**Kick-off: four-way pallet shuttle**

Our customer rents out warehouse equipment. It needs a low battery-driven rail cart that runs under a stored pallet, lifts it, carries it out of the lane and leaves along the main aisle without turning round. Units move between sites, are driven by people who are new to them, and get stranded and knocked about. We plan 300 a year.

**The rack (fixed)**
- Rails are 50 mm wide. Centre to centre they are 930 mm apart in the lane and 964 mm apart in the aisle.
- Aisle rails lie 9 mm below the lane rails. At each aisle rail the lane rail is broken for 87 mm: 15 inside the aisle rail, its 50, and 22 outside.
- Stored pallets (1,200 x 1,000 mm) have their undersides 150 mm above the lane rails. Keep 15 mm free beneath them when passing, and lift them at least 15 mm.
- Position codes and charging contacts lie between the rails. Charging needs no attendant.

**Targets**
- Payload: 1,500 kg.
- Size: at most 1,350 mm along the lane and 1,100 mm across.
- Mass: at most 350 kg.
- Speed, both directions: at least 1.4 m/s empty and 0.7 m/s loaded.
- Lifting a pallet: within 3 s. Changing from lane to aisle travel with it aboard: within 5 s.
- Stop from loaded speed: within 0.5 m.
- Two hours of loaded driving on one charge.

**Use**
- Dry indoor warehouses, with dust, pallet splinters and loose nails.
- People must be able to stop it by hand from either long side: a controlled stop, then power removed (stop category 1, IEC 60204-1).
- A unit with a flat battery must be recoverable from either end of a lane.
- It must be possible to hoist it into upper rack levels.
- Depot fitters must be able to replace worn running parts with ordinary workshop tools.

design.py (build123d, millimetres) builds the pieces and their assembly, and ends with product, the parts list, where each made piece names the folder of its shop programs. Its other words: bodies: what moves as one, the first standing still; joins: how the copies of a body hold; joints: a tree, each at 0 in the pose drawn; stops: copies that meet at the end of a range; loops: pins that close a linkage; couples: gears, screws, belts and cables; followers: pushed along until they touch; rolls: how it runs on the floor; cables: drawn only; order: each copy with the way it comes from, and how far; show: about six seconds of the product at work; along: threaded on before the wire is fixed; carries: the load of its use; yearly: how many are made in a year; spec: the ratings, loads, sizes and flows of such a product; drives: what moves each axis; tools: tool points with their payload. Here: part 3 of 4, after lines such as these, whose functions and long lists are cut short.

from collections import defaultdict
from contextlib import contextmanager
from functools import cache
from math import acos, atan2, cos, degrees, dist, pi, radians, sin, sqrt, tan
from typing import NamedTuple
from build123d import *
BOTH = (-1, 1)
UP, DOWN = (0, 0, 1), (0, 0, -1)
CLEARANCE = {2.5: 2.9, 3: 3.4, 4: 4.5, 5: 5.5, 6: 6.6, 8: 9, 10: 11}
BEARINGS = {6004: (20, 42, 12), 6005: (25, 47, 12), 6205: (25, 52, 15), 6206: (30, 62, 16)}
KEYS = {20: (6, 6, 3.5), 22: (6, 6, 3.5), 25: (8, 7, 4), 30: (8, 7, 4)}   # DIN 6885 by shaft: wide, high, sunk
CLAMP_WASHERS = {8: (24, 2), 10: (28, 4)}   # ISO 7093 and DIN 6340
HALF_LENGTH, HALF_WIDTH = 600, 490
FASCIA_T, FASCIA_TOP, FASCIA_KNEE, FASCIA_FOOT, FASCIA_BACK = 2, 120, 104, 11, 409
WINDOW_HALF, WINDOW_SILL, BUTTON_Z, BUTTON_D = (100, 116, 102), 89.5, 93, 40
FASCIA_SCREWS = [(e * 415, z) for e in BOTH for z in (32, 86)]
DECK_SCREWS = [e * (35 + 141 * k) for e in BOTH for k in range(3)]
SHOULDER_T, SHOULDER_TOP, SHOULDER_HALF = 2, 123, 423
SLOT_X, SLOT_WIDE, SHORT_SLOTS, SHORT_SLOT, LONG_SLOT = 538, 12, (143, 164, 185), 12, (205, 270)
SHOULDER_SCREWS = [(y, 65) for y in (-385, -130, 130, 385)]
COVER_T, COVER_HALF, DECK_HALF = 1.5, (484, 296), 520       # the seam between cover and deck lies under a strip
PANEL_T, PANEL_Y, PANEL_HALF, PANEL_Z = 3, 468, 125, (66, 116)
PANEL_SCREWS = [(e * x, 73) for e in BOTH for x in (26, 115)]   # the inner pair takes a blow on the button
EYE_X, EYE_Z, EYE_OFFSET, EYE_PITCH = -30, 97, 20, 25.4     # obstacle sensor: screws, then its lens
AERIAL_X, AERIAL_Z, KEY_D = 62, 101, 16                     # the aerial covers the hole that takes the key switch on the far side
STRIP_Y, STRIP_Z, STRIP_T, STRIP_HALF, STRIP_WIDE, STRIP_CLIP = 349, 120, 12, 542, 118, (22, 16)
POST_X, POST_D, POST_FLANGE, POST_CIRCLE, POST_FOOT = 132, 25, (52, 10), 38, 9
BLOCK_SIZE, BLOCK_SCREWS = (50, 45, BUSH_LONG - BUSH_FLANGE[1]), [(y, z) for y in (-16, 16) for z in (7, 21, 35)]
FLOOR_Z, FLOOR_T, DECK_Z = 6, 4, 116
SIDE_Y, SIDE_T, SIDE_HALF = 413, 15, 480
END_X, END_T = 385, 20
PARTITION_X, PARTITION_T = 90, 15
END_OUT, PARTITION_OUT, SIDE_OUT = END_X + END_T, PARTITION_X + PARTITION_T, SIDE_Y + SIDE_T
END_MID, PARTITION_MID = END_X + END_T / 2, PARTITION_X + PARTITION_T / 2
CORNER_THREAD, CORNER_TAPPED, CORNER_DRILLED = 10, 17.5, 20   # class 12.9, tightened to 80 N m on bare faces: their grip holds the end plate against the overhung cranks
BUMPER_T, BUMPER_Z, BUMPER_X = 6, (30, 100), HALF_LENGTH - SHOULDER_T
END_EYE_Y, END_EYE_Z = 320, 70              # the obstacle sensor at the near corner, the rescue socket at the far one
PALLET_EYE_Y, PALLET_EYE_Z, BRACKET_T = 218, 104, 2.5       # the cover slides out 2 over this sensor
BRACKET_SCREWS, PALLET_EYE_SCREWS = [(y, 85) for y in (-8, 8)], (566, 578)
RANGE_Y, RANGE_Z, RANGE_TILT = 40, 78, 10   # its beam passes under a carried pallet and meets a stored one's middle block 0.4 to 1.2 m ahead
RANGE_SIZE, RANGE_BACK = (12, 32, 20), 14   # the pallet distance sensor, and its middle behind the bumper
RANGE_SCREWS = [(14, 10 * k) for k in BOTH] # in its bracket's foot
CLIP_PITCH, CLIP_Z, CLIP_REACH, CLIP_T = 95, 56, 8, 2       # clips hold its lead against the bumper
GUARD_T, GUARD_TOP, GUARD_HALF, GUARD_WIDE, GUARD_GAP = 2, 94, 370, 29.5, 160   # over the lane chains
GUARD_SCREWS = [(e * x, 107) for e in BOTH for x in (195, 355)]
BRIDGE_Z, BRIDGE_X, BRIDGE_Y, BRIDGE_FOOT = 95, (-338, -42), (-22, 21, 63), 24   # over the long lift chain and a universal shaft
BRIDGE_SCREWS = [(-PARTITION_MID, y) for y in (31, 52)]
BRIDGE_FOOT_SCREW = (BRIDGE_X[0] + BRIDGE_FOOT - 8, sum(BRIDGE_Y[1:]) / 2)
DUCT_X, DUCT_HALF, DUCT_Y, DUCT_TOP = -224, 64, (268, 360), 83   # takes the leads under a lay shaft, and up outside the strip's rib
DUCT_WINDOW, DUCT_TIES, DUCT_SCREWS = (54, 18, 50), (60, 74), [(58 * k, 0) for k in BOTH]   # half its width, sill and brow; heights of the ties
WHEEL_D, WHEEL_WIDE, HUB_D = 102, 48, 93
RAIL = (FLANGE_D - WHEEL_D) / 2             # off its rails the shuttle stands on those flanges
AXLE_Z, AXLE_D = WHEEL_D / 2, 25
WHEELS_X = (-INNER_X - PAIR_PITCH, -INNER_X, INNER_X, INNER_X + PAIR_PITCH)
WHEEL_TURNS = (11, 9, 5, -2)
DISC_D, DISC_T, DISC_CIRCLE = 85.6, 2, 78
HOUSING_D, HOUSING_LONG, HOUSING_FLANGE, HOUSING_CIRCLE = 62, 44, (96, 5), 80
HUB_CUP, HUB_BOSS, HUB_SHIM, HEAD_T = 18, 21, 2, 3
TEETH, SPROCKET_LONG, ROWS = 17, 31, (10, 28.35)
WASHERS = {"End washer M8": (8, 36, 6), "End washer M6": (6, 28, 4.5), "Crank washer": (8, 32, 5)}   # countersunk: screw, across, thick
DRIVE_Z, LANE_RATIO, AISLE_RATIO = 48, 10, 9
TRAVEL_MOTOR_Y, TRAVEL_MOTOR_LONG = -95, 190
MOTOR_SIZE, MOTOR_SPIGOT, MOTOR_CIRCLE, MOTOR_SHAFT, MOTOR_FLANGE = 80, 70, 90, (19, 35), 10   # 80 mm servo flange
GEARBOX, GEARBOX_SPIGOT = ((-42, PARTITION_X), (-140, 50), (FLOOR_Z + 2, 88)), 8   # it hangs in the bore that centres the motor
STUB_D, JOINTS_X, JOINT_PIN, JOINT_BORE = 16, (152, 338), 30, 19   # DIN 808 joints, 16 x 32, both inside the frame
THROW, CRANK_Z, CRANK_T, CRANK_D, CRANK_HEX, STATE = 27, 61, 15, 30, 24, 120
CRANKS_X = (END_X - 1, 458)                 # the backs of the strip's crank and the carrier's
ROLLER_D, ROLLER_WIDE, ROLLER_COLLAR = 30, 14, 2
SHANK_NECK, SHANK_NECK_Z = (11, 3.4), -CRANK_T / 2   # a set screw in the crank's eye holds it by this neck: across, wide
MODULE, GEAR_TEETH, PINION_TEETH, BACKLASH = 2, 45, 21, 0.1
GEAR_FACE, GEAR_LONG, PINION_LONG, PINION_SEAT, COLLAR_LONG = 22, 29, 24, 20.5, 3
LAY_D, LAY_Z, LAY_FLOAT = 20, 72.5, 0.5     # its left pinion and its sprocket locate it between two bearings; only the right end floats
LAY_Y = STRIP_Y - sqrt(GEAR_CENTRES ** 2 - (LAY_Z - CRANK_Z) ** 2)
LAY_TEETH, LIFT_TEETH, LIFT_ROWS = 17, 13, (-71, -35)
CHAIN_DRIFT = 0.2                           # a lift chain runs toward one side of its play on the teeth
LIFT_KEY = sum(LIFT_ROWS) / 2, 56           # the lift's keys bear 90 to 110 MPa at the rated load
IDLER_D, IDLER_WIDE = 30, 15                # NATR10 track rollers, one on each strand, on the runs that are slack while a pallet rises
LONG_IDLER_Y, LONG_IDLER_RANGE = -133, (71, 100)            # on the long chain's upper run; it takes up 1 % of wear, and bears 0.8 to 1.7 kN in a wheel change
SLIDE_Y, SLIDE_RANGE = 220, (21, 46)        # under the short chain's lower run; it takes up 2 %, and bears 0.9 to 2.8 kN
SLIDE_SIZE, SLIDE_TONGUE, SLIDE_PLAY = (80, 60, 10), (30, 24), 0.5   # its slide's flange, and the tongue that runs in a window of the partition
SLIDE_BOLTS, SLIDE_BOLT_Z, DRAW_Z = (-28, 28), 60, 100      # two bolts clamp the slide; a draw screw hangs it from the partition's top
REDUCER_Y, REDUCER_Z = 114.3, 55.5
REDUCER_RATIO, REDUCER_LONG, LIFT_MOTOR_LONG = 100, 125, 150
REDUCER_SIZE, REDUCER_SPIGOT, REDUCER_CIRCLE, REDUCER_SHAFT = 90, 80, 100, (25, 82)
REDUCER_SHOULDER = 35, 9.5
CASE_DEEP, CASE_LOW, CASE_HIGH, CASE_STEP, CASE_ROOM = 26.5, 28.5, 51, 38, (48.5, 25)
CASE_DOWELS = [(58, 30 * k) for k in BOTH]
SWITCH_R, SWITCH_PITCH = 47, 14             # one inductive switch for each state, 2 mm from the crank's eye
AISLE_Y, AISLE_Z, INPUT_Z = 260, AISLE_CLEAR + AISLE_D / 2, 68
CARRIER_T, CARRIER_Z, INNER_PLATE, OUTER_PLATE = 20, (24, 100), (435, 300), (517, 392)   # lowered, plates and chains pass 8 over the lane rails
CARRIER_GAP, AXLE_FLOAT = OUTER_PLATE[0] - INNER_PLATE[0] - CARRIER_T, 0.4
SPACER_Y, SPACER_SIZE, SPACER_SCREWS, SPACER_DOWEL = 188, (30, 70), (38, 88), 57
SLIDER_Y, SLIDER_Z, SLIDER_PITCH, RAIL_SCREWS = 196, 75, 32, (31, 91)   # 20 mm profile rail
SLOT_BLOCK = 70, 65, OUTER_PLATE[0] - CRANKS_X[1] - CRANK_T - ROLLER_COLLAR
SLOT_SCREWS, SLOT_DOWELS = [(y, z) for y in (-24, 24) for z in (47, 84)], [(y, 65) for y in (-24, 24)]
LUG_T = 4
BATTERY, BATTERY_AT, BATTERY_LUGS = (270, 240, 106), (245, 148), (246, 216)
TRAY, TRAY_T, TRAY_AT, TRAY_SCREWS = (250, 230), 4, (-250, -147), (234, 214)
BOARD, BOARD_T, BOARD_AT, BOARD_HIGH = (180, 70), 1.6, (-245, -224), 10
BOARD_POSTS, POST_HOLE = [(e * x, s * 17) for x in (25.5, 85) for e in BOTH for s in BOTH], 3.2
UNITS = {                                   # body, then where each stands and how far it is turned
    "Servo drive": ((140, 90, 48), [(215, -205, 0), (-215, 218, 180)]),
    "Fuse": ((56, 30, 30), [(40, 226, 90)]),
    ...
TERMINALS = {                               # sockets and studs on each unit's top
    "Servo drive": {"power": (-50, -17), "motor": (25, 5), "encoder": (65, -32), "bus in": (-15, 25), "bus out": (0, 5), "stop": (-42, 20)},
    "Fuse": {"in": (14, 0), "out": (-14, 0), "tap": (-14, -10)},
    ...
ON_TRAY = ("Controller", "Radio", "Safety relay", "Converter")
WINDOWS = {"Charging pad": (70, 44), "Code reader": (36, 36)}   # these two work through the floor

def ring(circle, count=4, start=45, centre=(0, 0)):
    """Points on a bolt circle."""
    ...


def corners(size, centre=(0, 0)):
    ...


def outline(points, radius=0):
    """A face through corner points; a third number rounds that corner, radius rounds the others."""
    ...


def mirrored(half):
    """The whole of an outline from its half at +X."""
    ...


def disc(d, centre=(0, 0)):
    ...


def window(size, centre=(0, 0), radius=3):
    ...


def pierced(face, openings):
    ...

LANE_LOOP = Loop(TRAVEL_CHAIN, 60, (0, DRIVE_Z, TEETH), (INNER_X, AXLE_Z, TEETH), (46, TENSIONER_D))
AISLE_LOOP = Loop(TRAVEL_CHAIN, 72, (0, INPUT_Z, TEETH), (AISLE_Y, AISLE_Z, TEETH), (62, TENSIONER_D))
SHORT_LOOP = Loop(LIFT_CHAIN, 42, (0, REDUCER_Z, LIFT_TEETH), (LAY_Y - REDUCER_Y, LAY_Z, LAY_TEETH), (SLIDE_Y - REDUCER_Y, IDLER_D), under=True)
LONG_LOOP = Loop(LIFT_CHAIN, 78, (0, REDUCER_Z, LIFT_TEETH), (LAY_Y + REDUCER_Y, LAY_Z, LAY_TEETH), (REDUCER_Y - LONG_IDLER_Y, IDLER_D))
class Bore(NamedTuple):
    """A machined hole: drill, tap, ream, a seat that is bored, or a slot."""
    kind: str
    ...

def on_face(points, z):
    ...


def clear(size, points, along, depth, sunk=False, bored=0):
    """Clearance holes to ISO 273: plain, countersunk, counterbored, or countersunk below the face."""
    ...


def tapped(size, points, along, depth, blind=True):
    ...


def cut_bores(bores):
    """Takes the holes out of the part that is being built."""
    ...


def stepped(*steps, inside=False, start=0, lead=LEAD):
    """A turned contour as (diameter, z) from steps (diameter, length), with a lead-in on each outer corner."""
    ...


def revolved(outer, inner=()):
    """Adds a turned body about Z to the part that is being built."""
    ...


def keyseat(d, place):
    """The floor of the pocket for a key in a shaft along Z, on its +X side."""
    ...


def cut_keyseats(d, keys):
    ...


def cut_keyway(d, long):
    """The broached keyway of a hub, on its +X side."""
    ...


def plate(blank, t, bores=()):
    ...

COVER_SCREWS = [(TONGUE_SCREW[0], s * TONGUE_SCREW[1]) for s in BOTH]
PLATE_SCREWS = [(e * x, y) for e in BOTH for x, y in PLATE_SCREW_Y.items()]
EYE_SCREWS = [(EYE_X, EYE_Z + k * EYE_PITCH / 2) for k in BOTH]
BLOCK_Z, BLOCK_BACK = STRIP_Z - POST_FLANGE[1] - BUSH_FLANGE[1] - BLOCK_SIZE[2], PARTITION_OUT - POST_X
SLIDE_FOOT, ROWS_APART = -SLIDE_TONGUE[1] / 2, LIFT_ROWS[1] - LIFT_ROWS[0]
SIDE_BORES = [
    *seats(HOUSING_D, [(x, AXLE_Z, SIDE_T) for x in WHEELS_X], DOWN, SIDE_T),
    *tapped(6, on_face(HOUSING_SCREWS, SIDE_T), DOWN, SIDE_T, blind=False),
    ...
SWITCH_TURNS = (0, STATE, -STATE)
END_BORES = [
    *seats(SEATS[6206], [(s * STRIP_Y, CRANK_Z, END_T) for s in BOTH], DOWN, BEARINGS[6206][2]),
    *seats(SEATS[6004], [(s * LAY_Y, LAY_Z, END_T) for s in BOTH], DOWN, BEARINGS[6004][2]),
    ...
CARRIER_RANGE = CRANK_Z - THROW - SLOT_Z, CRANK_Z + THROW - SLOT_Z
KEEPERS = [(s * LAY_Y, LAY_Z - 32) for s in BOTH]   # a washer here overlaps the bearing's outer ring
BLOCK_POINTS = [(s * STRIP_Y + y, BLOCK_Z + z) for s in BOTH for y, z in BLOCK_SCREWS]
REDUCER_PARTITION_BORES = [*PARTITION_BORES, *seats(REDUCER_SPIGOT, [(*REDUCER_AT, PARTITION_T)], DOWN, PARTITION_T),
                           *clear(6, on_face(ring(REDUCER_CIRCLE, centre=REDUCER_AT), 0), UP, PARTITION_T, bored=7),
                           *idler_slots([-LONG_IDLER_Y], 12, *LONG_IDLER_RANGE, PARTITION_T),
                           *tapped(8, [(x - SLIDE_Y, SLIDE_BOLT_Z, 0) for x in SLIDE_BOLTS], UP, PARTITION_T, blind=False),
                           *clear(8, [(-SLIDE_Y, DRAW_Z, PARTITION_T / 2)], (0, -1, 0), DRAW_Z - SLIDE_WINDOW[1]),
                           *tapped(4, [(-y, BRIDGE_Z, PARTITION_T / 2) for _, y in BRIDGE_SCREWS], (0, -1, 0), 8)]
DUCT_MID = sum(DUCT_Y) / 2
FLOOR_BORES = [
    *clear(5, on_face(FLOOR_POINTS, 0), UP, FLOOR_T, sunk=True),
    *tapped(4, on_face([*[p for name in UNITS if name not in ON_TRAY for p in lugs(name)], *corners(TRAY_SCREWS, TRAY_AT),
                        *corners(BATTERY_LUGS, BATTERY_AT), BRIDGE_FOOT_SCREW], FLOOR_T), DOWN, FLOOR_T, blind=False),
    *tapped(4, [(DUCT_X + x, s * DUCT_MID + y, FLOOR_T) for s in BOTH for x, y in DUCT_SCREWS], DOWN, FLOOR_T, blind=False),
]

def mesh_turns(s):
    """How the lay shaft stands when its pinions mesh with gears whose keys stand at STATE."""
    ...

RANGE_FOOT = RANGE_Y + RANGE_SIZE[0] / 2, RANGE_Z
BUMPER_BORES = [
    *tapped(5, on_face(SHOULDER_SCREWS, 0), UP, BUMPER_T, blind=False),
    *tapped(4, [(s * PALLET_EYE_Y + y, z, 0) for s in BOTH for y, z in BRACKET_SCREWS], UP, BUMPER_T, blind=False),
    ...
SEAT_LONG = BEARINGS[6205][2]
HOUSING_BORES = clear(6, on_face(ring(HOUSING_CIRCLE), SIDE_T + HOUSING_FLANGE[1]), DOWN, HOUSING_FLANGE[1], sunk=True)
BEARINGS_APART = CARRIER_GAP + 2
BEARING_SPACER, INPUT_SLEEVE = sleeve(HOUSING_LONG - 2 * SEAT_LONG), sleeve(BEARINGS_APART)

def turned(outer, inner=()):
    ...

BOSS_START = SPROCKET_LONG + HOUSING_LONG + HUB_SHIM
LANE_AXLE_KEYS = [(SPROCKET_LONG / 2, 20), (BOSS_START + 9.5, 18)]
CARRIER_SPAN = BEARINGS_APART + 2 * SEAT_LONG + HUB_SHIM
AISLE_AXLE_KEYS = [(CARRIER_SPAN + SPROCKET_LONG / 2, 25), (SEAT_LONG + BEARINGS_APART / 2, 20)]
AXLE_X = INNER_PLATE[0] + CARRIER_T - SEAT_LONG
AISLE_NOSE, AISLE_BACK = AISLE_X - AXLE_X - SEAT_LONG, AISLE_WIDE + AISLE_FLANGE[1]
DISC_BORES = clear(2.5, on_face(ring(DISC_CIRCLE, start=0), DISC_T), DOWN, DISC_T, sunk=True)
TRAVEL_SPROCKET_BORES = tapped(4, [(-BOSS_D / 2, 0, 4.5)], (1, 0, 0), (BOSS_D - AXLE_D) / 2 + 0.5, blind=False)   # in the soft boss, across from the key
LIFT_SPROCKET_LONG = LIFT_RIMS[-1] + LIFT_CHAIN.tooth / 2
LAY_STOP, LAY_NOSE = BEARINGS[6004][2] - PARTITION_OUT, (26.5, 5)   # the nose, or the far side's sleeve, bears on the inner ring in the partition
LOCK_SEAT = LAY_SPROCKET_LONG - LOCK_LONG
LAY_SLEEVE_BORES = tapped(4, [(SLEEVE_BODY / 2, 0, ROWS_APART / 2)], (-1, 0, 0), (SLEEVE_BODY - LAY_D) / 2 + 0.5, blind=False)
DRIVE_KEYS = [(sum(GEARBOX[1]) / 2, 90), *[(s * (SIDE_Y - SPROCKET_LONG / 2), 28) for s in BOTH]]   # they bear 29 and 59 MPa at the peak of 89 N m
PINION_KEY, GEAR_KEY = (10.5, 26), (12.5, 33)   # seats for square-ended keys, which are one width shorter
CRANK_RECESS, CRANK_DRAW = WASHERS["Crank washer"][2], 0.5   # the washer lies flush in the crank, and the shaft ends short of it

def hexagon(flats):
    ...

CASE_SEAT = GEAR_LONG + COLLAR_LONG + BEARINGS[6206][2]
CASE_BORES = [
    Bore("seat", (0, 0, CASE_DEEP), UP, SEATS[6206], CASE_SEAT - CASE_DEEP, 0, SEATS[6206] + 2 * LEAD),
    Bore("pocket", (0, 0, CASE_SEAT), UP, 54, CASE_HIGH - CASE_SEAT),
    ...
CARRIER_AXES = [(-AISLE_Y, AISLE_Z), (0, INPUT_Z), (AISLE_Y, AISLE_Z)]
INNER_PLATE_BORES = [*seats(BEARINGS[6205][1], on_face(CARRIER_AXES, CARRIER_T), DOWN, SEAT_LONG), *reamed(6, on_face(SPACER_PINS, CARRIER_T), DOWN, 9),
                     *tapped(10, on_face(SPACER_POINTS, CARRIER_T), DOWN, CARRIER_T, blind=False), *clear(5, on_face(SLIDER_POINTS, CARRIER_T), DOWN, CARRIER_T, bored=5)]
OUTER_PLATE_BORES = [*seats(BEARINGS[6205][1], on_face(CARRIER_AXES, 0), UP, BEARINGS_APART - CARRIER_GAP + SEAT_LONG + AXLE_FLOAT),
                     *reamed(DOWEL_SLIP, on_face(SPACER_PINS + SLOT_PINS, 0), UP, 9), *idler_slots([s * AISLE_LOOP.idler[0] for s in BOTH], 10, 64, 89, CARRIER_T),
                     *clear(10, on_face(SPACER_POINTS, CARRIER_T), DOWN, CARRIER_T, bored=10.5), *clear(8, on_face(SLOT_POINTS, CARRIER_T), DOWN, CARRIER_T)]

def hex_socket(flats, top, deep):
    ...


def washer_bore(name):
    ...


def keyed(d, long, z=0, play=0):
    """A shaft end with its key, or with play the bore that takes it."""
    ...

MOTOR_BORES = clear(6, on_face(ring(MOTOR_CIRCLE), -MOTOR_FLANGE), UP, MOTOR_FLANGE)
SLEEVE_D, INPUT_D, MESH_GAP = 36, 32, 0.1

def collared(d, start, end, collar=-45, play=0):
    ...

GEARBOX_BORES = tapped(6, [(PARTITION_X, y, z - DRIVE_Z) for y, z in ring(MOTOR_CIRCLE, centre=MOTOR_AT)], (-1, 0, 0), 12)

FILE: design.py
@cache
def make_gearbox_case():
    """Bevel stages from one input to a hollow lane output and two aisle outputs."""
    (x0, x1), (y0, y1), (z0, z1) = GEARBOX
    with BuildPart() as part:
        extrude(Pos(Z=z0 - DRIVE_Z) * window((x1 - x0, y1 - y0), ((x0 + x1) / 2, (y0 + y1) / 2), 6), z1 - z0, dir=UP)
        chamfer(part.faces().sort_by(Axis.Z)[-1].edges(), 2)
        add(Pos(x1, TRAVEL_MOTOR_Y) * Rot(Y=90) * turned(stepped((MOTOR_SPIGOT - 0.02, GEARBOX_SPIGOT + 1), start=-1)))
        add(Rot(X=-90) * turned(collared(SLEEVE_D, y0, y1, play=0.05)), mode=Mode.SUBTRACT)
        Cylinder(STUB_D / 2 + 0.05, 2 * (x1 - x0), rotation=(0, 90, 0), mode=Mode.SUBTRACT)
        add(Pos(PARTITION_OUT, TRAVEL_MOTOR_Y) * Rot(Y=-90) * turned(collared(INPUT_D, 0, PARTITION_OUT, 45, 0.05)), mode=Mode.SUBTRACT)
        cut_bores(GEARBOX_BORES)
    return part.part


@cache
def make_gearbox_sleeve():
    with BuildPart() as part:
        revolved(collared(SLEEVE_D, *GEARBOX[1]), [(AXLE_D, y) for y in GEARBOX[1]])
        cut_keyway(AXLE_D, GEARBOX[1][1] - GEARBOX[1][0])
    return part.part


@cache
def make_gear_input(start, end):
    """The input of the gearbox or the reducer, measured from the motor's face."""
    with BuildPart() as part:
        revolved(collared(INPUT_D, start, end, 45))
        add(keyed(MOTOR_SHAFT[0], MOTOR_SHAFT[1] + 1, play=0.01), mode=Mode.SUBTRACT)
    return part.part


@cache
def make_gearbox_stub():
    with BuildPart() as part:
        revolved([(STUB_D - 0.02, SLEEVE_D / 2 + MESH_GAP), (STUB_D - 0.02, JOINTS_X[0] - JOINT_BORE)])
        cut_bores([Bore("ream", (STUB_D / 2, 0, JOINTS_X[0] - JOINT_PIN), (-1, 0, 0), 6, STUB_D)])
    return part.part


REDUCER_BORES = tapped(6, on_face(ring(REDUCER_CIRCLE), 0), DOWN, 14) + tapped(6, on_face(ring(MOTOR_CIRCLE), -REDUCER_LONG), UP, 12)
REDUCER_KEY, CARRIER_DEEP = (LIFT_KEY[0] + PARTITION_OUT, LIFT_KEY[1]), 50
REDUCER_END = tapped(8, [(0, 0, REDUCER_SHAFT[1])], DOWN, 19)

@cache
def make_reducer_case():
    with BuildPart() as part:
        for z in (0, 28 - REDUCER_LONG):
            extrude(Pos(Z=z) * window((REDUCER_SIZE,) * 2, radius=6), 28, dir=DOWN)
        revolved([(REDUCER_SIZE - 2, -REDUCER_LONG), (REDUCER_SIZE - 2, 0), (REDUCER_SPIGOT - 0.02, 0), (REDUCER_SPIGOT - 0.02, 5)])
        room = [(MOTOR_SPIGOT, -REDUCER_LONG), (MOTOR_SPIGOT, 3.5 - REDUCER_LONG), *collared(INPUT_D, 3.5 - REDUCER_LONG, -CARRIER_DEEP - 0.2, 45 - REDUCER_LONG, 0.05),
                (60.1, -CARRIER_DEEP - 0.2), (60.1, -9.8), (REDUCER_SHOULDER[0] + 0.1, -9.8), (REDUCER_SHOULDER[0] + 0.1, 5)]
        add(turned(room), mode=Mode.SUBTRACT)
        cut_bores(REDUCER_BORES)
    return part.part


@cache
def make_reducer_output():
    with BuildPart() as part:
        revolved([(60, -CARRIER_DEEP), (60, -10), (REDUCER_SHOULDER[0], -10), REDUCER_SHOULDER, (REDUCER_SHAFT[0], REDUCER_SHOULDER[1]), REDUCER_SHAFT])
        cut_keyseats(REDUCER_SHAFT[0], [REDUCER_KEY])
        cut_bores(REDUCER_END)
    return part.part


JOINT_D, JOINT_HUB = 2 * STUB_D, 42


def fork(body):
    """A yoke of a universal joint, with its ears on Y and its body along Z."""
    revolved([(JOINT_D, -7), *body])
    with Locations((0, 0, 12)):
        top = (Align.CENTER, Align.CENTER, Align.MAX)
        Box(JOINT_D, 18.2, 20, align=top, mode=Mode.SUBTRACT)
        with Locations((15, 0), (-15, 0)):
            Box(17, JOINT_D, 20, align=top, mode=Mode.SUBTRACT)
    Cylinder(4.03, JOINT_D, rotation=(90, 0, 0), mode=Mode.SUBTRACT)


@cache
def make_joint_hub():
    with BuildPart() as part:
        fork([(JOINT_D, JOINT_HUB)])
        cut_bores([Bore("ream", (0, 0, JOINT_HUB), DOWN, STUB_D, JOINT_HUB - JOINT_BORE + 1), Bore("ream", (JOINT_D / 2, 0, JOINT_PIN), (-1, 0, 0), 6, JOINT_D)])
    return part.part


@cache
def make_joint_cross():
    with BuildPart() as part:
        Box(18, 18, 12)
        for turn in ((90, 0, 0), (0, 90, 0)):
            Cylinder(4, JOINT_D - 2, rotation=turn)
    return part.part


@cache
def make_joint_tube():
    with BuildPart() as part:
        fork([(JOINT_D, 30), (28, 32), (28, 135)])
        hex_socket(18, 135, 90)
    return part.part


@cache
def make_joint_spline():
    with BuildPart() as part:
        fork([(JOINT_D, 30)])
        extrude(Pos(Z=30) * hexagon(17.9), 95, dir=UP)
    return part.part


@cache
def make_stop_button():
    with BuildPart() as part:
        revolved([(22, -12), (22, 0), (29, 0), (29, 6), (24, 6), (24, 9), (BUTTON_D, 9), (BUTTON_D, 19), (16, 20), (12, 19.4)])
        fillet([e for e in part.edges().filter_by(GeomType.CIRCLE) if e.radius > 19 and e.center().Z > 18], 3)
    return part.part


@cache
def make_stop_contacts():
    with BuildPart() as part:
        extrude(Pos(Z=-PANEL_T) * window((30, 40)), 32, dir=DOWN)
        extrude(Pos(Z=-PANEL_T) * disc(22), 12, dir=DOWN, mode=Mode.SUBTRACT)
    return part.part


EYE_BORES = tapped(3, [(0, k * EYE_PITCH / 2, 0) for k in BOTH], DOWN, 8)
PALLET_EYE_BORES = tapped(3, [(x, 0, 0) for x in PALLET_EYE_SCREWS], UP, 6.5)


@cache
def make_obstacle_sensor():
    with BuildPart() as part:
        extrude(window((38, 34), (-13, 0), 2), 20, dir=DOWN)
        extrude(disc(11, (-EYE_OFFSET, 0)), 1.5, dir=UP)
        cut_bores(EYE_BORES)
    return part.part


@cache
def make_pallet_sensor():
    with BuildPart() as part:
        extrude(window((56, 20), (SLOT_X + 21, 0), 2), 9.5, dir=UP)
        extrude(Pos(Z=9.5) * window((9, 14), (SLOT_X, 0), 2), 0.5, dir=UP)
        cut_bores(PALLET_EYE_BORES)
    return part.part


RANGE_BORES = tapped(3, [(0, k * EYE_PITCH / 2, 0) for k in BOTH], (-1, 0, 0), 8)


@cache
def make_range_sensor():
    """It is held by its side, and looks along -Z."""
    wide, high, deep = RANGE_SIZE
    with BuildPart() as part:
        extrude(window((wide, high), (-wide / 2, 0), 1), deep / 2, both=True)
        extrude(Pos(Z=-deep / 2) * disc(9, (-wide / 2, 0)), 0.5, dir=DOWN)
        cut_bores(RANGE_BORES)
    return part.part


CLIP_LOOP = 6


@cache
def make_cable_clip():
    """Its tab is screwed down on Z = 0, and the lead runs along X."""
    with BuildPart() as part:
        extrude(pierced(outline(mirrored([(5, -CLIP_REACH), (5, 5, 3)])), [disc(CLEARANCE[4])]), CLIP_T, dir=UP)
        for d, mode in ((CLIP_LOOP, Mode.ADD), (4, Mode.SUBTRACT)):
            extrude(Plane.YZ * disc(d, (-CLIP_REACH, CLIP_LOOP / 2)), 5, both=True, mode=mode)
    return part.part


SWITCH_BORES = clear(3, [(k * SWITCH_PITCH / 2, 0, 12) for k in BOTH], DOWN, 12)


@cache
def make_state_switch():
    return plate(window((26, 10), radius=1), 12, SWITCH_BORES)


@cache
def make_aerial():
    return plate(window((50, 22)), 2)


KEY_LONG = 24


@cache
def make_key_switch():
    with BuildPart() as part:
        revolved([(KEY_D, -KEY_LONG), (KEY_D, 0), (19, 0), (19, 2), (17, 3)])
        extrude(Pos(Z=3) * window((1.6, 7), radius=0), 6, dir=DOWN, mode=Mode.SUBTRACT)
    return part.part


@cache
def make_key_nut():
    return plate(Pos(Z=-PANEL_T - 3) * pierced(hexagon(19), [disc(KEY_D)]), 3)


RESCUE_LONG = 20


@cache
def make_rescue_socket():
    """Its flange lies behind the bumper, and its cap flush with the front."""
    with BuildPart() as part:
        extrude(window((38, 34), (-13, 0), 2), 12, dir=DOWN)
        extrude(Pos(Z=BUMPER_T - 0.5) * disc(KEY_D, (-EYE_OFFSET, 0)), BUMPER_T - 0.5 + RESCUE_LONG, dir=DOWN)
        cut_bores(EYE_BORES)
    return part.part


BATTERY_BORES = clear(4, on_face(corners(BATTERY_LUGS), 6), DOWN, 6)
SOCKET_X, SOCKET_Y, SOCKET_Z = 92, (184, 248), (86, 115)


@cache
def make_battery():
    """A steel case with a foot in each corner and a keyed socket toward the partition."""
    with BuildPart() as part:
        extrude(window(BATTERY[:2], radius=5), BATTERY[2], dir=UP)
        for p in corners(BATTERY[:2]):
            extrude(Pos(Z=6) * window((52, 52), p, 6), BATTERY[2], dir=UP, mode=Mode.SUBTRACT)
        socket = window((40, SOCKET_Y[1] - SOCKET_Y[0]), (SOCKET_X + 20 - BATTERY_AT[0], sum(SOCKET_Y) / 2 - BATTERY_AT[1]), 2)
        extrude(Pos(Z=SOCKET_Z[0] - FLOOR_Z) * socket, SOCKET_Z[1] - SOCKET_Z[0], dir=UP)
        cut_bores(BATTERY_BORES)
    return part.part


def unit_bores(name):
    return clear(4, [(k * (UNITS[name][0][0] / 2 + 6), 0, LUG_T) for k in BOTH], DOWN, LUG_T)


@cache
def make_unit(name):
    """An electric unit with two feet, and its terminals on top."""
    long, wide, high = UNITS[name][0]
    with BuildPart() as part:
        extrude(disc(long) if name == "Contactor" else window((long, wide), radius=2), high - 6, dir=UP)
        chamfer(part.faces().sort_by(Axis.Z)[-1].edges(), 1)
        extrude(window((long + 24, min(wide, 30))), LUG_T, dir=UP)
        for p in TERMINALS[name].values():
            extrude(window((8, 8), p, 1), high, dir=UP)
        if name in WINDOWS:
            extrude(window(WINDOWS[name]), FLOOR_T, dir=DOWN)
        cut_bores(unit_bores(name))
    return part.part


# ======== Where each copy sits, in the order of assembly

places, bodies, joins, joints, couples, loops = defaultdict(list), defaultdict(list, frame=[]), [], [], [], []
benches = [[]]
X, Y = (1, 0, 0), (0, 1, 0)
SIDES, ENDS = {-1: "near", 1: "far"}, {-1: "left", 1: "right"}
OVER_RAIL = Pos(Z=RAIL)


def spot(*point):
    return [round(v, 4) for v in (OVER_RAIL * Pos(*point)).position]


def way(place, local=UP):
    return [round(v, 6) for v in (place * Pos(*local)).position - place.position]


def along_y(s, y):
    """A plate's frame across Y, with its Z toward side s."""
    return Plane((0, y, 0), (-s, 0, 0), (0, s, 0)).location


def along_x(e, x):
    """A plate's frame across X, with its Z toward end e."""
    return Plane((x, 0, 0), (0, e, 0), (e, 0, 0)).location


def on_shaft(e, point, turn):
    """On an axis along X, with Z toward end e; its own X is turned so far from upright."""
    return Plane(point, (0, -sin(radians(turn)), cos(radians(turn))), (e, 0, 0)).location


FLIP = Rot(X=180)


def fit(piece, place, body="frame"):
    places[piece].append(OVER_RAIL * place)
    bodies[body].append(f"{piece}-{len(places[piece])}")
    return bodies[body][-1]


def put(copies, source=None, travel=0):
    benches[-1].append({"put": copies, **({"from": list(source), "travel": travel} if source else {})})


def mount(piece, place, body="frame", travel=0, side=UP):
    """Fits one copy, which comes from that side of its own; the first of a group has no travel."""
    copy = fit(piece, place, body)
    put([copy], travel and way(place, side), travel)
    return copy


@contextmanager
def group(name, source, travel):
    benches.append([])
    yield
    steps = benches.pop()
    benches[-1].append({"group": name, "steps": steps})
    put(["@" + name], source, travel)


def only(bores, kind, d, **more):
    return [b for b in bores if (b.kind, b.d) == (kind, CLEARANCE[d] if kind == "drill" else d) and all(getattr(b, k) == v for k, v in more.items())]


def screw(kind, d, long, place, bores, body="frame", bright=False):
    """Screws in those holes of the piece that lies at place."""
    heads = [place * Plane(b.at, z_dir=-Vector(b.along)).location * Pos(Z=-b.step[1] if b.step else 0) for b in bores]
    put([fit(f"{'Bright ' + kind.lower() if bright else kind} screw M{d}x{long}", head, body) for head in heads], way(heads[0]), long + 12)


def plain(points, z, along=DOWN):
    return [Bore("drill", p, along, 0, 0) for p in on_face(points, z)]


def key(d, place, seat, body, square=False):
    wide, high, _ = KEYS[d]
    mount(f"{'Square key' if square else 'Key'} {wide}x{high}x{seat[1] - square * wide}", place * keyseat(d, seat[0]), body, 8)


def bearing(number, place, seat, fixed, turning, side=UP, travel=30):
    """The outer ring is pressed into seat; without one it slides in."""
    rings = [fit(f"Bearing {number} outer ring", place, fixed), fit(f"Bearing {number} inner ring", place, turning)]
    put(rings, way(place, side), travel)
    if seat:
        joins.append([rings[0], seat, "press"])
    return rings[1]


def end_washer(name, place, body):
    size = WASHERS[name][0]
    mount(name, place, body, 15)
    screw("Sunk", size, {8: 20, 6: 16}[size], place, washer_bore(name), body)


def dowels(long, spots, held_by, body="frame", side=UP, kind="Dowel"):
    pins = [fit(f"{kind} 6x{long}", place, body) for place in spots]
    put(pins, way(spots[0], side), long + 5)
    joins.extend([pin, held_by, "press"] for pin in pins)


def hinge(name, on, place, axis, moves=None, **more):
    joints.append({"name": name, "type": "hinge", "on": on, "moves": moves or name, "at": spot(*place.position), "axis": list(axis), **more})


def chain(piece, driver, follower, start, run, body="frame", ratio=1):
    """Driver and follower are (joint, sprocket); its loop begins over start and runs that way."""
    copy = fit(piece, Plane(start, run, Vector(run).cross(Vector(UP))).location, body)
    benches[-1].append({"put": [copy], "in_place": "wound"})   # laid round its sprockets and closed with a connecting link
    couples.append({"follows": follower[0], "drive": driver[0], "ratio": ratio, "between": [follower[1], driver[1]], "belt": copy})


def crank_name(e, s):
    return "lift" if (e, s) == (-1, -1) else f"{SIDES[s]} {ENDS[e]} crank"


def fit_partition(e, piece):
    place = along_x(e, e * PARTITION_X)
    wall = mount(piece, place)
    for s in BOTH:
        bearing(6004, place * Pos(e * s * LAY_Y, LAY_Z, PARTITION_T - BEARINGS[6004][2]), wall, "frame", f"{SIDES[s]} lay shaft")
        end_washer("End washer M6", place * Pos(*KEEPERS[e * s > 0], PARTITION_T), "frame")
        block_at = Pos(e * POST_X, s * STRIP_Y, BLOCK_Z) * Rot(Z=90 - 90 * e)
        with group(f"{SIDES[s]} {ENDS[e]} post block", (e, 0, 0), 20):
            block = mount("Post block", block_at)
            bushes[e, s] = block, mount("Bush", block_at * Pos(Z=BLOCK_SIZE[2]), travel=55)
            joins.append([bushes[e, s][1], block, "press"])
        screw("Cap", 6, 25, place, plain([p for p in BLOCK_POINTS if e * s * p[0] > 0], 0, UP))
    return place


def fit_motor(name, place, body, travel):
    parts = [fit(f"{name} case", place), fit(f"{name} rotor", place, body)]
    put(parts, way(place, DOWN), travel)
    hinge(body, "frame", place, X)
    return parts


def fit_tensioners(loop, place, z, outward, t, body="frame"):
    """On the face at z of the plate, t thick, that lies at place."""
    washer = CLAMP_WASHERS[8][1]
    for k in BOTH:
        face_at = place * Plane((k * loop.idler[0], loop.taut(), z), X, outward).location
        with group(f"tensioner {len(places['Chain tensioner']) + 1}", way(face_at), 20):
            mount("Chain tensioner", face_at * Pos(Z=washer), body)
            mount("Tensioner ring", face_at * Pos(Z=washer + 0.25), body, 40, DOWN)
            mount("Clamp washer M8", face_at, body, 10, DOWN)
        mount("Clamp washer M8", face_at * Pos(Z=-t - washer), body, 10, DOWN)
        screw("Cap", 8, 35, face_at, plain([(0, 0)], -t - washer, UP), body)


def fit_idler(name, face_at, long):
    """Two track rollers and a washer on a bolt so long."""
    washer = CLAMP_WASHERS[10][1]
    with group(name, X, 45):
        mount(f"Cap screw M10x{long}", face_at * Pos(Z=washer + 2 * IDLER_WIDE))
        for k in (1, 0):
            roller_at = face_at * Pos(Z=washer + k * IDLER_WIDE)
            put([fit("Idler core", roller_at), fit("Idler roller", roller_at, f"{name} {k + 1}")], (-1, 0, 0), long + 10)
            hinge(f"{name} {k + 1}", "frame", roller_at, X)
        mount("Clamp washer M10", face_at, travel=long, side=DOWN)


def fit_idlers():
    """The long chain's is bolted through a slot of the reducer's partition, the short chain's to its slide."""
    wall_at = along_x(1, -PARTITION_X)
    face_at, slide_at = wall_at * Pos(LONG_IDLER_Y, LONG_LOOP.taut()), wall_at * Pos(SLIDE_Y, SHORT_LOOP.taut())
    fit_idler("long chain idler", face_at, 65)
    back_at = face_at * Pos(Z=-PARTITION_T) * FLIP
    mount("Clamp washer M10", back_at, travel=25)
    mount("Nut M10", back_at * Pos(Z=CLAMP_WASHERS[10][1]), travel=25)
    mount("Idler slide", slide_at, travel=20)
    bolts = [(SLIDE_Y + y, SLIDE_BOLT_Z) for y in SLIDE_BOLTS]
    put([fit("Clamp washer M8", wall_at * Pos(*p, SLIDE_SIZE[2])) for p in bolts], X, 10)
    screw("Hex", 8, 25, wall_at, plain(bolts, SLIDE_SIZE[2] + CLAMP_WASHERS[8][1]))
    screw("Hex", 8, 80, Pos(-PARTITION_MID, SLIDE_Y) * Rot(Z=90), plain([(0, 0)], DRAW_Z))
    fit_idler("short chain idler", slide_at * Pos(Z=ROWS_APART), 50)


def fit_wheel(kind, place, body, travel):
    with group(body, way(place), travel):
        wheel = mount(f"{kind} hub", place, body)
        if kind == "Aisle":
            tyre = [fit("Aisle band", place, body), fit("Aisle tread", place, body)]
            put(tyre, way(place, DOWN), 65)
            joins.append([tyre[0], wheel, "press"])
        else:
            joins.append([mount(f"{kind} tread", place, body, 65), wheel, "overmould"])
    return wheel


def screw_floor(x):
    screw("Sunk", 5, 12, FLOOR_AT, [b for b in only(FLOOR_BORES, "drill", 5) if b.at[0] == x])


bushes, lay_sprockets, lane_sprockets, aisle_hubs, followers, stops, rolling = {}, {}, {}, {}, [], [], []
FLOOR_AT = Pos(Z=FLOOR_Z - FLOOR_T)
mount("Floor", FLOOR_AT)
for s in BOTH:
    duct_at = Pos(DUCT_X, s * DUCT_MID, FLOOR_Z) * Rot(Z=90 - 90 * s)
    mount("Cable duct", duct_at, travel=10)
    screw("Button", 4, 6, duct_at, plain(DUCT_SCREWS, GUARD_T))

# The lift gearmotor on its partition
with group("lift partition", UP, 120):
    wall_at_ = fit_partition(-1, "Reducer partition")
    reducer_at = along_x(1, -PARTITION_OUT) * Pos(REDUCER_Y, REDUCER_Z)
    motor_at = reducer_at * Pos(Z=-REDUCER_LONG) * Rot(Z=-90)
    with group("lift gearmotor", (-1, 0, 0), 70):
        reducer = [fit("Reducer case", reducer_at), fit("Reducer input", motor_at, "lift rotor"), fit("Reducer output", reducer_at * Rot(Z=90), "lift output")]
        put(reducer)
        lift_motor = fit_motor("Lift motor", motor_at, "lift rotor", 45)
        screw("Cap", 6, 20, motor_at, MOTOR_BORES)
    screw("Cap", 6, 20, wall_at_, only(REDUCER_PARTITION_BORES, "drill", 6, along=UP))
    fit_idlers()
    output_at = reducer_at * Rot(Z=90)
    sprocket_at = output_at * Pos(Z=REDUCER_SHOULDER[1] + BEARING_SPACER[0][-1][1])
    mount("Bearing spacer", output_at * Pos(Z=REDUCER_SHOULDER[1]), "lift output", 80)
    key(REDUCER_SHAFT[0], output_at, REDUCER_KEY, "lift output")
    lift_sprocket = mount("Lift sprocket", sprocket_at, "lift output", 70)
    mount("Hub spacer", sprocket_at * Pos(Z=LIFT_SPROCKET_LONG), "lift output", 10)
    end_washer("End washer M8", sprocket_at * Pos(Z=LIFT_SPROCKET_LONG + HUB_SHIM), "lift output")
screw_floor(-PARTITION_MID)
hinge("lift output", "frame", reducer_at, X)
couples.append({"follows": "lift rotor", "drive": "lift output", "ratio": REDUCER_RATIO, "between": reducer[1:], "unit": True})

# The lay shafts. Whenever the chains are tensioned, both shafts are pinned by their timing holes with the bushes slack; the bushes are tightened last.
for s, row in zip(BOTH, LIFT_ROWS):
    body, shaft_at = f"{SIDES[s]} lay shaft", on_shaft(1, (0, s * LAY_Y, LAY_Z), mesh_turns(s))
    sprocket_at = shaft_at * Pos(Z=LAY_STOP + row - LIFT_ROWS[0])
    with group(body, X, 350):
        shaft = mount("Lay shaft", shaft_at, body)
        lay_sprockets[s] = body, mount("Lay sprocket", sprocket_at, body, 420, DOWN)
        if s > 0:
            mount("Lay sleeve", shaft_at * Pos(Z=LAY_STOP), body, 420, DOWN)
            screw("Set", 4, 6, shaft_at * Pos(Z=LAY_STOP), LAY_SLEEVE_BORES, body)
        lock = mount("Locking bush", sprocket_at * Pos(Z=LOCK_SEAT), body, 520)
        joins += [[lock, shaft, "clamp"], [lock, lay_sprockets[s][1], "clamp"]]
    hinge(body, "frame", shaft_at, X)

# The travel gearbox and its motor on their partition, then the drive shaft
DRIVE_AT = Plane((0, 0, DRIVE_Z), DOWN, Y).location
motor_at = along_x(-1, PARTITION_OUT) * Pos(-TRAVEL_MOTOR_Y, DRIVE_Z)
with group("travel partition", X, 600):
    fit_partition(1, "Motor partition")
    gearbox = [fit("Gearbox case", Pos(Z=DRIVE_Z)), fit("Gearbox sleeve", DRIVE_AT, "drive shaft"), fit("Gearbox input", motor_at, "travel rotor"),
               *[fit("Gearbox stub", on_shaft(e, (0, 0, DRIVE_Z), 0), "aisle output") for e in BOTH]]
    put(gearbox, (-1, 0, 0), 60)
    travel_motor = fit_motor("Travel motor", motor_at, "travel rotor", 45)
    screw("Cap", 6, 35, motor_at, MOTOR_BORES)
screw_floor(PARTITION_MID)
with group("drive shaft", Y, 600):
    mount("Drive shaft", DRIVE_AT, "drive shaft")
    key(AXLE_D, DRIVE_AT, DRIVE_KEYS[0], "drive shaft")
hinge("travel", "frame", DRIVE_AT, Y, "drive shaft")
hinge("aisle output", "frame", DRIVE_AT, X)
couples += [{"follows": "travel rotor", "drive": "travel", "ratio": LANE_RATIO, "between": [gearbox[2], gearbox[1]], "unit": True},
            {"follows": "aisle output", "drive": "travel", "ratio": LANE_RATIO / AISLE_RATIO, "between": [gearbox[3], gearbox[1]], "unit": True}]
chain("Short lift chain", ("lift output", lift_sprocket), lay_sprockets[1], (LIFT_ROWS[1] + CHAIN_DRIFT, REDUCER_Y, 0), Y, ratio=LIFT_TEETH / LAY_TEETH)
chain("Long lift chain", lay_sprockets[-1], ("lift output", lift_sprocket), (LIFT_ROWS[0] + CHAIN_DRIFT, REDUCER_Y, 0), (0, -1, 0), ratio=LAY_TEETH / LIFT_TEETH)

for e in BOTH:
    end, carrier = ENDS[e], f"{ENDS[e]} carrier"

    # The telescopic universal shaft
    first, second = Vector(e * JOINTS_X[0], 0, DRIVE_Z), Vector(e * JOINTS_X[1], 0, INPUT_Z)
    run = (second - first).normalized()
    hubs_at = [on_shaft(-e, first, 0), on_shaft(e, second, 0)]
    tube_at, spline_at = Plane(first, Y, run).location, Plane(second, Y, -run).location
    shaft = [fit("Universal hub", hubs_at[0], "aisle output"), fit("Universal hub", hubs_at[1], f"{end} input"),
             fit("Universal cross", tube_at, f"{end} inner cross"), fit("Universal cross", spline_at, f"{end} outer cross"),
             fit("Universal tube", tube_at, f"{end} tube"), fit("Universal spline", spline_at, f"{end} spline")]
    put(shaft, (e, 0, 0), 35)
    aisle_hubs[e] = hubs_at[1], shaft[1]
    dowels(JOINT_D, [Pos(e * (JOINTS_X[0] - JOINT_PIN), 0, DRIVE_Z - JOINT_D / 2)], shaft[0], "aisle output", kind="Spring pin")
    hinge(f"{end} inner cross", "aisle output", tube_at, Y)
    hinge(f"{end} tube", f"{end} inner cross", tube_at, way(tube_at, Y))
    # The bought shaft slides much further; its range is the part that the carrier uses
    joints.append({"name": f"{end} spline", "type": "slide", "on": f"{end} tube", "moves": f"{end} spline", "at": spot(*(first + second) / 2), "axis": list(run), "range": [-2, 3]})
    hinge(f"{end} outer cross", f"{end} spline", spline_at, way(tube_at, Y))
    loops += [{"between": [f"{end} outer cross", f"{end} input"], "at": spot(*second + Vector(Y) * 12 * k), "axis": list(Y)} for k in BOTH]

    # The end plate with its bearings and the carrier's rails
    end_at = along_x(e, e * END_X)
    face_at = end_at * Pos(Z=END_T)
    with group(f"{end} end plate", (e, 0, 0), 60):
        wall = mount("End plate", end_at)
        for s in BOTH:
            bearing(6206, face_at * Pos(e * s * STRIP_Y, CRANK_Z, -BEARINGS[6206][2]), wall, "frame", crank_name(e, s))
            bearing(6004, face_at * Pos(e * s * LAY_Y, LAY_Z, -BEARINGS[6004][2]), wall, "frame", f"{SIDES[s]} lay shaft")
            rail_at = face_at * Pos(s * SLIDER_Y)
            put([fit("Profile rail", rail_at), fit("Slider", rail_at, carrier)], (e, 0, 0), 20)
        screw("Cap", 6, 20, end_at, only(END_BORES, "drill", 6))
    screw_floor(e * END_MID)

    # The two lift gearboxes of this end, with their cranks
    for s in BOTH:
        body, lay, corner = crank_name(e, s), f"{SIDES[s]} lay shaft", f"{SIDES[s]} {end}"
        axis_at = lambda x, turn, sense=e: on_shaft(sense, (e * x, s * STRIP_Y, CRANK_Z), turn)
        shaft_at, pinion_at = axis_at(END_OUT, STATE), on_shaft(e, (e * END_OUT, s * LAY_Y, LAY_Z), mesh_turns(s))
        key(LAY_D, pinion_at, PINION_KEY, lay, square=True)
        pinion = mount("Pinion", pinion_at, lay, 30)
        end_washer("End washer M6", pinion_at * Pos(Z=PINION_SEAT + LAY_FLOAT * (e > 0)), lay)
        with group(f"{corner} crankshaft", (e, 0, 0), 70):
            crankshaft = mount("Crankshaft", shaft_at, body)
            key(CRANK_D, shaft_at, GEAR_KEY, body, square=True)
            wheel = mount("Lift gear", shaft_at, body, 65, DOWN)
        case_at = Plane((e * END_OUT, s * STRIP_Y, CRANK_Z), (0, s * (LAY_Y - STRIP_Y), LAY_Z - CRANK_Z), (e, 0, 0)).location
        with group(f"{corner} gear case", (e, 0, 0), 80):
            case = mount("Gear case", case_at)
            bearing(6206, case_at * Pos(Z=CASE_SEAT - BEARINGS[6206][2]), case, "frame", body, DOWN, 55)
            dowels(16, [case_at * Pos(*p, -8) for p in CASE_DOWELS], case, side=DOWN)
        screw("Cap", 6, 60, case_at, only(CASE_BORES, "drill", 6, step=()))
        screw("Cap", 6, 30, case_at, only(CASE_BORES, "drill", 6, depth=CASE_LOW))
        hinge(body, "frame", shaft_at, X, **({"range": [-STATE, STATE]} if body == "lift" else {}))
        ratio = -GEAR_TEETH / PINION_TEETH
        couples.append({"follows": lay, "drive": body, "ratio": ratio, "between": [pinion, wheel]} if body == "lift" else
                       {"follows": body, "drive": lay, "ratio": 1 / ratio, "between": [wheel, pinion]})
        for lifts, crank_at in (("strip", axis_at(CRANKS_X[0], STATE, -e)), ("carrier", axis_at(CRANKS_X[1], STATE / 2))):
            roller, pin_at = f"{corner} {lifts} roller", crank_at * Pos(THROW, 0, CRANK_T)
            joins.append([mount("Crank", crank_at, body, 20), crankshaft, "press"])
            end_washer("Crank washer", crank_at * Pos(Z=CRANK_T - CRANK_RECESS), body)
            follower = [fit("Roller stud", pin_at, body), fit("Cam roller", pin_at, roller)]
            put(follower, way(crank_at), 20)
            screw("Set", 4, 6, pin_at, plain([(SHANK_NECK[0] / 2 + 6, 0)], SHANK_NECK_Z, (-1, 0, 0)), body)
            hinge(roller, body, pin_at, X)
            if lifts == "carrier":
                loops.append({"type": "slot", "between": [carrier, roller], "at": spot(*(pin_at * Pos(Z=ROLLER_COLLAR + ROLLER_WIDE / 2)).position), "axis": list(X), "along": list(Y)})
            elif e < 0:                     # a strip lies on both its rollers, which move alike; the left one is named
                followers.append({"joint": f"{SIDES[s]} strip", "between": [f"Lift foot-{s + 2}", follower[1]], "toward": -1})

    # The state switches follow the cranks, since one of them covers a set screw
    for turn in SWITCH_TURNS if e < 0 else ():
        switch_at = end_at * Pos(STRIP_Y, CRANK_Z) * Rot(Z=-turn) * Pos(0, SWITCH_R) * FLIP
        mount("State switch", switch_at, travel=5)
        screw("Cap", 3, 16, switch_at, SWITCH_BORES)

# The sides with their wheels
for s in BOTH:
    side, side_at = SIDES[s], along_y(s, s * SIDE_Y)
    sprocket_at = Plane((0, s * SIDE_Y, DRIVE_Z), DOWN, (0, -s, 0)).location
    key(AXLE_D, DRIVE_AT, DRIVE_KEYS[1 + (s > 0)], "drive shaft")
    driver = "travel", mount("Travel sprocket", sprocket_at, "drive shaft", 50, DOWN)
    screw("Set", 4, 6, sprocket_at, [b._replace(at=(-AXLE_D / 2 - 6, *b.at[1:])) for b in TRAVEL_SPROCKET_BORES], "drive shaft")
    row_at = lambda x, row: (side_at * Pos(x, 0, -ROWS[row])).position
    with group(f"{side} side", (0, s, 0), 45):
        wall = mount("Side plate", side_at)
        bearing(6005, side_at * Pos(0, DRIVE_Z), wall, "frame", "drive shaft", DOWN)
        fit_tensioners(LANE_LOOP, side_at, 0, DOWN, SIDE_T)
        for k, (x, turn) in enumerate(zip(WHEELS_X, WHEEL_TURNS)):
            body, housing_at, outer = f"{side} wheel {k + 1}", side_at * Pos(x, AXLE_Z), k in (0, 3)
            axle_at = housing_at * Pos(Z=-SPROCKET_LONG) * Rot(Z=turn)
            hub_at = axle_at * Pos(Z=BOSS_START - HUB_CUP)
            with group(f"{body} housing", (0, s, 0), 25):
                housing = mount("Bearing housing", housing_at)
                bearing(6205, housing_at, housing, "frame", body, DOWN)
                mount("Bearing spacer", housing_at * Pos(Z=SEAT_LONG), body, 35)
                bearing(6205, housing_at * Pos(Z=HOUSING_LONG - SEAT_LONG), housing, "frame", body)
            screw("Sunk", 6, 16, housing_at, HOUSING_BORES)
            with group(f"{body} axle", (0, -s, 0), 75):
                mount("Lane axle", axle_at, body)
                key(AXLE_D, axle_at, LANE_AXLE_KEYS[0], body)
                lane_sprockets[k] = body, mount("Travel sprocket", axle_at * Pos(Z=SPROCKET_LONG) * FLIP, body, 105, DOWN)
            mount("Hub spacer", axle_at * Pos(Z=BOSS_START - HUB_SHIM), body, 30)
            key(AXLE_D, axle_at, LANE_AXLE_KEYS[1], body)
            wheel = fit_wheel("Flanged" if outer else "Lane", hub_at, body, 60)
            end_washer("End washer M8", axle_at * Pos(Z=BOSS_START + HUB_BOSS), body)
            disc_at = hub_at * Pos(Z=WHEEL_WIDE - DISC_T)
            mount("Hub disc", disc_at, body, 10)
            screw("Sunk", 2.5, 8, disc_at, DISC_BORES, body, bright=True)
            hinge(body, "frame", housing_at, Y)
            rolling += [[body, wheel]] * outer
        for inner, outer, row in ((1, 0, 1), (2, 3, 0)):
            chain("Pair chain", lane_sprockets[inner], lane_sprockets[outer], row_at(WHEELS_X[inner], row), way(side_at, (outer - inner, 0, 0)))
        guard_at = Pos(0, s * SIDE_Y, GUARD_TOP - GUARD_T) * Rot(Z=90 + 90 * s)
        mount("Chain guard", guard_at, travel=20, side=Y)
        screw("Button", 4, 8, side_at, plain(GUARD_SCREWS, -GUARD_T, UP))
    dowels(24, [side_at * Pos(b.at[0], b.at[1], SIDE_T - 24) for b in only(SIDE_BORES, "ream", 6)], wall)
    screw("Cap", CORNER_THREAD, 30, side_at, only(SIDE_BORES, "drill", CORNER_THREAD))
    screw("Cap", 6, 20, side_at, [b for b in only(SIDE_BORES, "drill", 6) if abs(b.at[0]) == PARTITION_MID])
    for row, k in enumerate(BOTH):          # closed in the open bay between the partitions, with the idlers slack
        chain("Lane chain", driver, lane_sprockets[row + 1], row_at(0, row), way(side_at, (k, 0, 0)))

# The carriers with the aisle wheels
for e in BOTH:
    end, carrier = ENDS[e], f"{ENDS[e]} carrier"
    inner_at, outer_at = along_x(e, e * INNER_PLATE[0]), along_x(e, e * OUTER_PLATE[0])
    shafts = [f"{end} wheel 1", f"{end} input", f"{end} wheel 2"]
    axles_at = [inner_at * Pos(*p, CARRIER_T - SEAT_LONG) * Rot(Z=90) for p in CARRIER_AXES]
    joints.append({"name": carrier, "type": "slide", "on": "frame", "moves": carrier, "at": spot(e * (END_OUT + 10), SLIDER_Y, SLIDER_Z), "axis": list(UP), "range": list(CARRIER_RANGE)})
    with group(f"{end} inner plate", (e, 0, 0), 110):
        mount("Inner carrier plate", inner_at, carrier)
        for body, axle_at in zip(shafts, axles_at):
            bearing(6205, axle_at, None, carrier, body)
            mount("Input shaft" if body == shafts[1] else "Aisle axle", axle_at, body, 140, DOWN)
            hinge(body, carrier, axle_at, X)
    screw("Cap", 5, 20, inner_at, only(INNER_PLATE_BORES, "drill", 5), carrier)
    dowels(JOINT_D, [Pos(e * (JOINTS_X[1] + JOINT_PIN), 0, INPUT_Z - JOINT_D / 2)], aisle_hubs[e][1], shafts[1], kind="Spring pin")
    mount("Input sleeve", axles_at[1] * Pos(Z=SEAT_LONG), shafts[1], 120)
    for body, axle_at in zip(shafts[::2], axles_at[::2]):
        key(AXLE_D, axle_at, AISLE_AXLE_KEYS[1], body)
        fit_wheel("Aisle", axle_at * Pos(Z=SEAT_LONG + AISLE_NOSE), body, 120)
    for s in BOTH:
        spacer_at = inner_at * Pos(s * SPACER_Y, 0, CARRIER_T)
        with group(f"{end} spacer {(s + 3) // 2}", (e, 0, 0), 20):
            spacer = mount("Carrier spacer", spacer_at, carrier)
            for z, side in ((0, DOWN), (CARRIER_GAP, UP)):
                dowels(16, [spacer_at * Pos(0, SPACER_DOWEL, z - 8)], spacer, carrier, side)
    with group(f"{end} outer plate", (e, 0, 0), 100):
        mount("Outer carrier plate", outer_at, carrier)
        for body, axle_at in zip(shafts, axles_at):
            bearing(6205, axle_at * Pos(Z=SEAT_LONG + BEARINGS_APART), None, carrier, body, DOWN)
        fit_tensioners(AISLE_LOOP, outer_at, CARRIER_T, UP, CARRIER_T, carrier)
        for s in BOTH:
            block_at = outer_at * Pos(s * STRIP_Y, 0, -SLOT_BLOCK[2])
            with group(f"{end} slot block {(s + 3) // 2}", (-e, 0, 0), 20):
                block = mount("Slot block", block_at, carrier)
                dowels(16, [block_at * Pos(*p, SLOT_BLOCK[2] - 8) for p in SLOT_DOWELS], block, carrier)
        screw("Cap", 8, 35, outer_at, only(OUTER_PLATE_BORES, "drill", 8), carrier)
    screw("Cap", 10, 90, outer_at, only(OUTER_PLATE_BORES, "drill", 10), carrier)
    sprockets = []
    for body, axle_at in zip(shafts, axles_at):
        mount("Hub spacer", axle_at * Pos(Z=CARRIER_SPAN - HUB_SHIM), body, 40)
        key(AXLE_D, axle_at, AISLE_AXLE_KEYS[0], body)
        sprockets.append((body, mount("Travel sprocket", axle_at * Pos(Z=CARRIER_SPAN), body, 35)))
        end_washer("End washer M8", axle_at * Pos(Z=CARRIER_SPAN + SPROCKET_LONG), body)
    for k, row in zip((0, 2), ROWS):
        chain("Aisle chain", sprockets[1], sprockets[k], (e * (AXLE_X + CARRIER_SPAN + row), 0, 0), (0, e * (k - 1), 0), carrier)

    # The bumper with its sensors
    bumper_at = along_x(-e, e * BUMPER_X)
    with group(f"{end} bumper", (e, 0, 0), 190):
        mount("Bumper", bumper_at)
        for piece, k in (("Obstacle sensor", e), ("Rescue socket", -e)):
            mount(piece, bumper_at * Pos(k * (END_EYE_Y + EYE_OFFSET), END_EYE_Z, BUMPER_T) * FLIP * Rot(Z=90 - 90 * k), travel=15, side=DOWN)
        screw("Sunk", 3, 10, bumper_at, only(BUMPER_BORES, "drill", 3))
        bracket_at, eye_at = bumper_at * Pos(e * PALLET_EYE_Y, 0, BUMPER_T), Pos(0, -PALLET_EYE_Y, PALLET_EYE_Z) * Rot(Z=90 - 90 * e)
        mount("Sensor bracket", bracket_at, travel=10)
        screw("Button", 4, 8, bracket_at, plain(BRACKET_SCREWS, BRACKET_T))
        mount("Pallet sensor", eye_at, travel=10)
        screw("Button", 3, 8, eye_at, plain([(x, 0) for x in PALLET_EYE_SCREWS], -BRACKET_T, UP), bright=True)
        foot_at = bumper_at * Pos(*RANGE_FOOT, BUMPER_T)
        range_at = foot_at * Pos(Z=RANGE_BACK) * Rot(X=RANGE_TILT)
        with group(f"{end} range sensor", way(foot_at), 10):
            mount("Range bracket", foot_at)
            mount("Range sensor", range_at, travel=10, side=(-1, 0, 0))
            screw("Button", 3, 8, range_at * Pos(GUARD_T), RANGE_BORES, bright=True)
        clips = [(e * k * CLIP_PITCH, CLIP_Z) for k in range(e > 0, 4)]
        put([fit("Cable clip", bumper_at * Pos(*p, BUMPER_T)) for p in clips], way(bumper_at), 10)
        screw("Button", 4, 6, foot_at, plain(RANGE_SCREWS, GUARD_T))
        screw("Button", 4, 6, bumper_at, plain(clips, BUMPER_T + CLIP_T))
    for s in BOTH:
        screw("Cap", 6, 14, along_y(s, s * SIDE_Y), [b for b in only(SIDE_BORES, "drill", 6) if -s * e * b.at[0] > END_OUT])


# The electrics, the battery last
def unit_at(name, k=0):
    x, y, turn = UNITS[name][1][k]
    return Pos(x, y, FLOOR_Z + TRAY_T * (name in ON_TRAY)) * Rot(Z=turn)


def fit_units(names):
    for name in names:
        for k in range(len(UNITS[name][1])):
            mount(name, unit_at(name, k), travel=115)
            screw("Cap", 4, 8, unit_at(name, k), unit_bores(name))


TRAY_PLACE, BOARD_PLACE = Pos(Z=FLOOR_Z), Pos(*BOARD_AT, FLOOR_Z + TRAY_T + BOARD_HIGH)
with group("electrics", UP, 115):
    mount("Electrics plate", TRAY_PLACE)
    fit_units(ON_TRAY)
    put([fit("Spacer M3x10", BOARD_PLACE * Pos(*p, -BOARD_HIGH)) for p in BOARD_POSTS], UP, 10)
    mount("Interface board", BOARD_PLACE, travel=20)
    screw("Button", 3, 8, BOARD_PLACE, plain(BOARD_POSTS, BOARD_T), bright=True)
screw("Cap", 4, 8, TRAY_PLACE, plain(corners(TRAY_SCREWS, TRAY_AT), TRAY_T))
fit_units([name for name in UNITS if name not in ON_TRAY])
mount("Cable bridge", Pos(Z=BRIDGE_Z + GUARD_T) * FLIP, travel=115, side=DOWN)
screw("Button", 4, 8, Pos(Z=BRIDGE_Z), plain(BRIDGE_SCREWS, GUARD_T))
screw("Button", 4, 6, Pos(Z=FLOOR_Z), plain([BRIDGE_FOOT_SCREW], GUARD_T))
mount("Battery", Pos(*BATTERY_AT, FLOOR_Z), travel=115)
screw("Cap", 4, 10, Pos(*BATTERY_AT, FLOOR_Z), BATTERY_BORES)

# The shell and the strips
for piece, turn, size, points in (("Deck plate", 180, 3, PLATE_SCREWS), ("Deck plate", 0, 3, PLATE_SCREWS), ("Centre cover", 0, 4, COVER_SCREWS)):
    mount(piece, Pos(Z=DECK_Z) * Rot(Z=turn), travel=20)
    screw("Button", size, 8, Pos(Z=DECK_Z) * Rot(Z=turn), plain(points, COVER_T), bright=size == 3)
for s in BOTH:
    side, face_at, panel_at = SIDES[s], along_y(s, s * SIDE_OUT), along_y(s, s * PANEL_Y)
    put([*[fit("Spacer M5x40", face_at * Pos(*p)) for p in PANEL_SCREWS], *[fit("Spacer M5x60", face_at * Pos(*p)) for p in FASCIA_SCREWS]], (0, s, 0), 15)
    with group(f"{side} panel", (0, s, 0), 50):
        panel = mount("Button panel", panel_at)
        mount("Stop button", panel_at * Pos(0, BUTTON_Z, PANEL_T), travel=20)
        mount("Stop contacts", panel_at * Pos(0, BUTTON_Z, PANEL_T), travel=20, side=DOWN)
        mount("Obstacle sensor", panel_at * Pos(EYE_X, EYE_Z), travel=10, side=DOWN)
        screw("Button", 3, 8, panel_at, plain(EYE_SCREWS, PANEL_T), bright=True)
        if s < 0:
            joins.append([mount("Aerial", panel_at * Pos(AERIAL_X, AERIAL_Z, PANEL_T), travel=10), panel, "glue"])
        else:
            mount("Key switch", panel_at * Pos(AERIAL_X, AERIAL_Z, PANEL_T), travel=30)
            mount("Key nut", panel_at * Pos(AERIAL_X, AERIAL_Z, PANEL_T), travel=30, side=DOWN)
    screw("Button", 5, 10, panel_at, plain(PANEL_SCREWS, PANEL_T))
    mount("Fascia", Plane((0, s * FASCIA_BACK, FASCIA_TOP), (-s, 0, 0), DOWN).location, travel=100, side=Y)
    screw("Button", 5, 10, along_y(s, s * HALF_WIDTH), plain(FASCIA_SCREWS, 0))
    screw("Button", 5, 10, Pos(Y=s * (SIDE_Y + SIDE_T / 2)), plain([(x, 0) for x in DECK_SCREWS], FASCIA_TOP))
for e in BOTH:
    mount("Shoulder", Plane((0, 0, SHOULDER_TOP), (e, 0, 0), DOWN).location, travel=110, side=DOWN)
    screw("Button", 5, 8, along_x(e, e * HALF_LENGTH), plain(SHOULDER_SCREWS, 0))
